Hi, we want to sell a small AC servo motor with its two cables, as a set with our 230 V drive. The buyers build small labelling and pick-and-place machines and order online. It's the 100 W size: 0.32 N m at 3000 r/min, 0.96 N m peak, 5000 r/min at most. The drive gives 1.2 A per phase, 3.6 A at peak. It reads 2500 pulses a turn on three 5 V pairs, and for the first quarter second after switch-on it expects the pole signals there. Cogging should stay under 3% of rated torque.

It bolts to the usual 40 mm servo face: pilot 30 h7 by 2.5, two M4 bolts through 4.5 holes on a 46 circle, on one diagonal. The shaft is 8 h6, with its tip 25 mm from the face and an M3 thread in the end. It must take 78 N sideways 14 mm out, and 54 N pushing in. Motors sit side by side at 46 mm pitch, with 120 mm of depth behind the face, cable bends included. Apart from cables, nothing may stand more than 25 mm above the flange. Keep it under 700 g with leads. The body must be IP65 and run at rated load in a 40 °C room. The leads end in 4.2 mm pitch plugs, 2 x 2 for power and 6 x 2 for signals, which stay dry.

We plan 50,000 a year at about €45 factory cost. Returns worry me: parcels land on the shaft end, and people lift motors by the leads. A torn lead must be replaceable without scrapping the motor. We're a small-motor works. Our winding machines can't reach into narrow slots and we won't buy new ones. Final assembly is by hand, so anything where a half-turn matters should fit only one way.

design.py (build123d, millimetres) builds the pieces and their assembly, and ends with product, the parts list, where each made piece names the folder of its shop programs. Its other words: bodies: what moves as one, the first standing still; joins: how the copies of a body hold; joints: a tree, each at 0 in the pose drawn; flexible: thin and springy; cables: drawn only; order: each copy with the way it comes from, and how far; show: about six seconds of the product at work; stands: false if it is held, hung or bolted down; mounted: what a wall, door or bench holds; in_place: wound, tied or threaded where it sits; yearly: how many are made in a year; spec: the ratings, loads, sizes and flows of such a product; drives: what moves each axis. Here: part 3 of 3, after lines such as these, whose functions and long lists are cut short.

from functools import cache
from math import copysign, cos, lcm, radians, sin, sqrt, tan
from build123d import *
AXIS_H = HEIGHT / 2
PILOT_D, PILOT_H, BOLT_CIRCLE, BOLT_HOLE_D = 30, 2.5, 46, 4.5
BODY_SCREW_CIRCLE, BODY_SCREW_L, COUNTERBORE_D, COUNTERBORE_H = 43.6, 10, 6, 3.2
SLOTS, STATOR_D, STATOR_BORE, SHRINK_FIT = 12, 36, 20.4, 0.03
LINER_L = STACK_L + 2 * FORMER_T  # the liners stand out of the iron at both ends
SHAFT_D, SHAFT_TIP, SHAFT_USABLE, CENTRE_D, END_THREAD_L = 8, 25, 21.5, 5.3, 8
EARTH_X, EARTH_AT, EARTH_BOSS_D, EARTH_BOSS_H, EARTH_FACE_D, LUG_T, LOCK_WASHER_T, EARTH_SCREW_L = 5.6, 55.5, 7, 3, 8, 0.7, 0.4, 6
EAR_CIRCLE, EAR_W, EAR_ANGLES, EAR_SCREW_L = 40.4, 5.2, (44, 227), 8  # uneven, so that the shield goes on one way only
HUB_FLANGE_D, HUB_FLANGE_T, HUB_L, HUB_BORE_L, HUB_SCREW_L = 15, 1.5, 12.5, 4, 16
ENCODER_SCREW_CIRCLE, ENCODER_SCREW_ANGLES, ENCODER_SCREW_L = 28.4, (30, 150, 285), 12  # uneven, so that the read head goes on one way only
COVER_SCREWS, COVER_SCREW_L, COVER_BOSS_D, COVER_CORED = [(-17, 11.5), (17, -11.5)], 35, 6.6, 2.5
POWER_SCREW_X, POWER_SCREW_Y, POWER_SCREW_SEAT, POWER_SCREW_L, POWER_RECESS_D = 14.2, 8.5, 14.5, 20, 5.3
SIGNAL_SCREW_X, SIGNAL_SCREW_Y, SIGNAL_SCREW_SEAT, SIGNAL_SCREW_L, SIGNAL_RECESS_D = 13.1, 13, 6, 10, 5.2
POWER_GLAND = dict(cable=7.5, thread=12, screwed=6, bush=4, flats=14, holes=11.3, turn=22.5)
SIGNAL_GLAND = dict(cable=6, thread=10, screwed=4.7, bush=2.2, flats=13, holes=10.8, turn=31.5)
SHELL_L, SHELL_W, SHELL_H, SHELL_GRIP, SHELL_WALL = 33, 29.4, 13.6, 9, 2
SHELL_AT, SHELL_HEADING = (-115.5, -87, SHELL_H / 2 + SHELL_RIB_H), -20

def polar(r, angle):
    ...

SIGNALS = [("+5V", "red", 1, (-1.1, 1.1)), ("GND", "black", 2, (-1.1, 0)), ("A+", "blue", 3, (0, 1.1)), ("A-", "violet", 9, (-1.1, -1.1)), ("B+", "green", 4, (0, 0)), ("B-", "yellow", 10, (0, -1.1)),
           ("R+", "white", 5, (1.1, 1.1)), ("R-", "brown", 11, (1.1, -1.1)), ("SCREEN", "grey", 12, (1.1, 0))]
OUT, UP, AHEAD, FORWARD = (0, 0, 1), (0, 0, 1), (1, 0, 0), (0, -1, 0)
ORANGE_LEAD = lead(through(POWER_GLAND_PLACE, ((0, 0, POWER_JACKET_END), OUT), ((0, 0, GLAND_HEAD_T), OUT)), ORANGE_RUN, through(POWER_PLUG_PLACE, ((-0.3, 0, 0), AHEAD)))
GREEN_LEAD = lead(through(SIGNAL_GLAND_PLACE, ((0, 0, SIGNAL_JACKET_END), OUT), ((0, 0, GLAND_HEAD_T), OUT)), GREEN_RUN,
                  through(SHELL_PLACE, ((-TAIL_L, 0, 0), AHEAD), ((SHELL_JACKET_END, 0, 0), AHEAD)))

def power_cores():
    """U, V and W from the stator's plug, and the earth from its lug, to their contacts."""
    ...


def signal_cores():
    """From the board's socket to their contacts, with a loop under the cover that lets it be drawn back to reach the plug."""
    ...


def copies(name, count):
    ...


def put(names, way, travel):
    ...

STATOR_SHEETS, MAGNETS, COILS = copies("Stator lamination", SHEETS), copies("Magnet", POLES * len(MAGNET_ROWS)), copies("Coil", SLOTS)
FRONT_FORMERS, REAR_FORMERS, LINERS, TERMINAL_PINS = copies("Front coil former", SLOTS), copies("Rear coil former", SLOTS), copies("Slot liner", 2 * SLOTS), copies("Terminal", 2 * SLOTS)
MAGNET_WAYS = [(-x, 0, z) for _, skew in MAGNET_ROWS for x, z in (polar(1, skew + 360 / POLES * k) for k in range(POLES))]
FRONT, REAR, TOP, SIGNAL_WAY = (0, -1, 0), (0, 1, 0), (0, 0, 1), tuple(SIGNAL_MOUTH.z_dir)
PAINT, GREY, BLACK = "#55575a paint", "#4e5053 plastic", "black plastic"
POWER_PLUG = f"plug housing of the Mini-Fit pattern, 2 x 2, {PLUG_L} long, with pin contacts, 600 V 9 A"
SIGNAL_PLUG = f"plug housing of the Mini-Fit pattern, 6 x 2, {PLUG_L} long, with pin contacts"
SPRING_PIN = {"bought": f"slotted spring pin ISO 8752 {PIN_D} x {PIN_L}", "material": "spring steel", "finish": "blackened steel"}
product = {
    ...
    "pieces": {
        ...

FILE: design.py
        "Power outlet sleeve": {"bought": f"headed compression limiter M2.5 x {POWER_SCREW_SEAT}", "material": "stainless steel 303", "finish": "steel"},
        "Signal outlet sleeve": {"bought": f"headed compression limiter M2.5 x {SIGNAL_SCREW_SEAT}", "material": "stainless steel 303", "finish": "steel"},
        "Earth lug": {"bought": "crimp ring terminal M3, 0.5 mm2", "material": "brass C260", "finish": "tin"},
        "Lock washer": {"bought": "serrated lock washer DIN 6798 A 3.2", "material": "spring steel", "finish": "zinc steel"},
        "Stator pin": SPRING_PIN,
        "Cover pin": SPRING_PIN,
        "Rating label": {"bought": "self-adhesive polyester label 40 x 28.5", "material": "PET", "finish": "white plastic"},
        "Power plug": {"bought": POWER_PLUG, "material": "PA6", "finish": "#eeeef0 plastic"},
        "Power contact": {"bought": POWER_PLUG, "material": "brass C260", "finish": "brass", "grams": 0.2},
        "Signal plug": {"bought": SIGNAL_PLUG, "material": "PA6", "finish": "#f4f3f0 plastic"},
        "Signal contact": {"bought": SIGNAL_PLUG, "material": "brass C260", "finish": "brass", "grams": 0.2},
        "Inner mould": {"bought": "hot-melt polyamide potting resin", "material": "PA6", "finish": BLACK},  # PA6 stands for the hot melt
        "Body screw": {"bought": f"ISO4762 M3x{BODY_SCREW_L}", "finish": "blackened steel"},
        "Cover screw": {"bought": f"ISO4762 M3x{COVER_SCREW_L}", "finish": "blackened steel"},
        "Hub screw": {"bought": f"ISO4762 M3x{HUB_SCREW_L}"},
        "Shield screw": {"bought": f"ISO4762 M2.5x{EAR_SCREW_L}"},
        "Power outlet screw": {"bought": f"ISO4762 M2.5x{POWER_SCREW_L}", "finish": "blackened steel"},
        "Signal outlet screw": {"bought": f"ISO4762 M2.5x{SIGNAL_SCREW_L}", "finish": "blackened steel"},
        "Board screw": {"bought": f"ISO7045 M2x{ENCODER_SCREW_L}"},
        "Earth screw": {"bought": f"ISO7045 M3x{EARTH_SCREW_L}"},
    },
    "bodies": {
        "frame": ["Housing-1"],
        "rotor": ["Shaft-1", "Shaft ring-1", "Front bearing inner ring-1", "Rear bearing inner ring-1", *copies("Balance plate", 2), "Magnet spacer-1", *MAGNETS, "Magnet band-1",
                  "Encoder hub-1", "Code disc-1", "Pole ring-1", "Hub screw-1"],
    },
    # The screws and glands go in with medium locking compound, but for the earth screw, which has its lock washers; that is listed as no join
    "joins": [
        *[[a, b, "glue"] for a, b in zip(STATOR_SHEETS, STATOR_SHEETS[1:])],  # bonding varnish
        *[[sheet, "Housing-1", "press"] for sheet in STATOR_SHEETS],  # the housing is shrunk on hot, with retaining compound
        *[[piece, "Shaft-1", "press"] for piece in (*copies("Balance plate", 2), "Front bearing inner ring-1", "Rear bearing inner ring-1")],  # each goes on warm
        ["Front bearing outer ring-1", "Front shield-1", "glue"],  # retaining compound
        *[[piece, "Shaft-1", "glue"] for piece in ("Magnet spacer-1", *MAGNETS)],
        *[["Magnet band-1", name, "glue"] for name in MAGNETS],
        *[[piece, "Stator resin-1", "glue"] for piece in (STATOR_SHEETS[0], STATOR_SHEETS[-1], *FRONT_FORMERS, *REAR_FORMERS, *COILS, "Connection board-1")],
        *[[liner, coil, "glue"] for liner, coil in zip(LINERS, 2 * COILS)],  # the resin soaks through
        *[[former, pin, "overmould"] for pin, former in zip(TERMINAL_PINS, 2 * REAR_FORMERS)],
        *[[pin, piece, "solder"] for pin, coil in zip(TERMINAL_PINS, 2 * COILS) for piece in (coil, "Connection board-1")],
        ["Stator socket-1", "Connection board-1", "solder"], ["Stator plug-1", "Stator socket-1", "snap"],
        ["Shaft seal-1", "Front shield-1", "press"], *[[pin, "Housing-1", "press"] for pin in ("Stator pin-1", *copies("Cover pin", 2))],
        ["Code disc-1", "Encoder hub-1", "glue"], ["Pole ring-1", "Encoder hub-1", "glue"], ["Rating label-1", "Housing-1", "glue"],
        ["Inner mould-1", "Signal plug-1", "glue"], ["Backshell-1", "Signal plug-1", "overmould"], ["Backshell-1", "Inner mould-1", "overmould"],
        ["Optical sensor-1", "Encoder board-1", "solder"], ["Board socket-1", "Encoder board-1", "solder"],
    ],
    "joints": [{"name": "shaft", "type": "hinge", "on": "frame", "moves": "rotor", "at": [0, 0, AXIS_H], "axis": [0, -1, 0]}],
    "drives": [{"joint": "shaft", "by": ["Coil-1", "Magnet-1"], "rated": 0.32, "peak": 0.96, "speed": 5000 * 6, "brake": False}],
    # Rails, both from the servo drive, which also holds the overload protection and the safe torque off:
    #   U, V, W, PE: three phases from a 230 V converter, 1.2 A rated and 3.6 A peak; power plug, orange lead (4 x 0.5 mm2), stator plug and socket, connection board, 12 coils in star; PE to the lug on the housing.
    #   +5V, GND: 5 V, 0.15 A; signal plug, green lead, board plug, encoder board (optical sensor, three Hall latches, selector and RS-422 line driver); A, B and R return as pairs in the same lead.
    # For a quarter of a second after switch-on the three pairs carry the pole signals U, V and W, so the drive has torque at once; the screen is drawn as a ninth core
    "cables": [
        {"d": POWER_GLAND["cable"], "finish": "#ea6a2c plastic", "through": ORANGE_LEAD},
        {"d": SIGNAL_GLAND["cable"], "finish": "#3fb34f plastic", "through": GREEN_LEAD},
        *power_cores(),
        *signal_cores(),
    ],
    "order": [
        {"put": ["Housing-1"]},
        {"group": "stator", "steps": [
            {"put": [STATOR_SHEETS[0]]}, *[put(sheet, REAR, 2) for sheet in STATOR_SHEETS[1:]],
            put(FRONT_FORMERS, FRONT, 5),
            {"group": "rear formers", "steps": [{"put": TERMINAL_PINS}, put(REAR_FORMERS, FRONT, 5)]}, put("@rear formers", REAR, 5),  # each is moulded round its terminals
            put(LINERS[:SLOTS], REAR, LINER_L + 8), put(LINERS[SLOTS:], REAR, LINER_L + 8),
            {"put": COILS, "in_place": "wound"},  # with the chain opened out flat and the liners' flaps open; both are drawn closed
            {"group": "star board", "steps": [{"put": ["Connection board-1"]}, put("Stator socket-1", REAR, 4)]}, put("@star board", REAR, 5),
            {"put": ["Stator resin-1"], "in_place": "poured"}]},
        put("@stator", FRONT, 68), put("Stator pin-1", TOP, 8), put(copies("Cover pin", 2), REAR, 6),
        {"group": "encoder end", "steps": [{"put": ["Rear shield-1"]}, put("Wave washer-1", FRONT, 10)]},
        put("@encoder end", REAR, 15), put(copies("Shield screw", 2), REAR, 12),
        {"group": "rotor", "steps": [
            {"put": ["Shaft-1"]}, put("Balance plate-1", FRONT, 45), put("Magnet spacer-1", REAR, 55),
            *[put(name, way, 8) for name, way in zip(MAGNETS, MAGNET_WAYS)],
            put("Balance plate-2", REAR, 30), {"put": ["Magnet band-1"], "in_place": "wound"},
            {"group": "drive end", "steps": [{"put": ["Front shield-1"]}, put(["Front bearing outer ring-1", "Front bearing inner ring-1"], REAR, 12), put("Retaining ring-1", REAR, 6), put("O-ring-1", REAR, 6)]},
            put("@drive end", FRONT, 40), put("Shaft ring-1", FRONT, 30),
            put(["Rear bearing outer ring-1", "Rear bearing inner ring-1"], REAR, 15)]},
        # A mandrel, screwed into the shaft's rear end and running in the rear shield's bore, holds the rotor central against the magnets' pull.
        put("@rotor", FRONT, 85), put(copies("Body screw", 2), FRONT, 15), put("Shaft seal-1", FRONT, 28),
        put("Stator plug-1", TOP, 14), put("Lock washer-1", TOP, 8), put("Earth lug-1", TOP, 8), put("Lock washer-2", TOP, 8), put("Earth screw-1", TOP, 10),
        put("Power gasket-1", TOP, 8), put("Power outlet-1", TOP, 12), put(copies("Power outlet sleeve", 2), TOP, 20), put(copies("Power outlet screw", 2), TOP, 25),
        put("Power bush-1", FRONT, 12), put("Power gland-1", FRONT, 8),
        # The pole ring is magnetised on the hub, with a pole's edge at the disc's index, so that latch U rises with the index.
        {"group": "code wheel", "steps": [{"put": ["Encoder hub-1"]}, put("Code disc-1", REAR, 10), put("Pole ring-1", FRONT, 6)]},
        put("@code wheel", REAR, 8), put("Encoder frame-1", REAR, 14),
        {"group": "read head", "steps": [{"put": ["Encoder board-1"]}, put("Optical sensor-1", FRONT, 4), put(["Board socket-1", "Board plug-1"], REAR, 4)]},  # the plug comes later, on its lead, through the cover's window
        put("@read head", REAR, 8), put(copies("Board screw", 3), REAR, 15),
        # Phasing: direct current from U to V and W locks the rotor where U's induced voltage passes zero, the hub is turned by its flats until the index shows, and held there while its screw is tightened.
        put("Hub screw-1", REAR, 20),
        {"group": "cap", "steps": [{"put": ["Encoder cover-1"]}, put("Cover gasket-1", FRONT, 4)]}, put("@cap", REAR, 25), put(copies("Cover screw", 2), REAR, 40),
        put("Signal gasket-1", TOP, 6), put("Signal outlet-1", TOP, 8), put(copies("Signal outlet sleeve", 2), TOP, 10), put(copies("Signal outlet screw", 2), TOP, 15),
        put("Signal bush-1", SIGNAL_WAY, 10), put("Signal gland-1", SIGNAL_WAY, 8),
        put("Rating label-1", AHEAD, 5),
        put(["Power plug-1", *copies("Power contact", 4)], TOP, 20),  # in both plugs the contacts are crimped on and pushed in from behind until their lances catch
        {"group": "signal end", "steps": [{"put": ["Signal plug-1", *copies("Signal contact", len(SIGNALS))]}, {"put": ["Inner mould-1"], "in_place": "poured"},
                                          put("Backshell-1", (*polar(-1, SHELL_HEADING), 0), SHELL_L + 5)]},  # moulded round them, before the lead goes on the motor
        put("@signal end", TOP, 20),
    ],
    "show": [{"move": {"shaft": 90}, "seconds": 0.6}, {"move": {"shaft": 180}, "seconds": 0.6}, {"move": {"shaft": 1620}, "seconds": 2.6, "steady": True}, {"move": {"shaft": 0}, "seconds": 2.2}],
    "stands": False,
    "mounted": ["Front shield-1"],
    # The mass is that with both leads. The IP number is the body's; the plugs are open. The shaft loads are estimates for this frame.
    "spec": {"grams": 630, "volts": 230, "watts": 100, "ip": 65, "mates": [["Front shield-1", f"PCD {BOLT_CIRCLE}"], ["Shaft-1", "M3"]],
             "loads": [{"joint": "shaft", "newton_metres": 0.96}, {"on": "Shaft-1", "newtons": 78, "way": [0, 0, -1], "at": [0, -14, AXIS_H]}, {"on": "Shaft-1", "newtons": 54, "way": [0, 1, 0], "at": [0, -SHAFT_TIP, AXIS_H]}]},
}
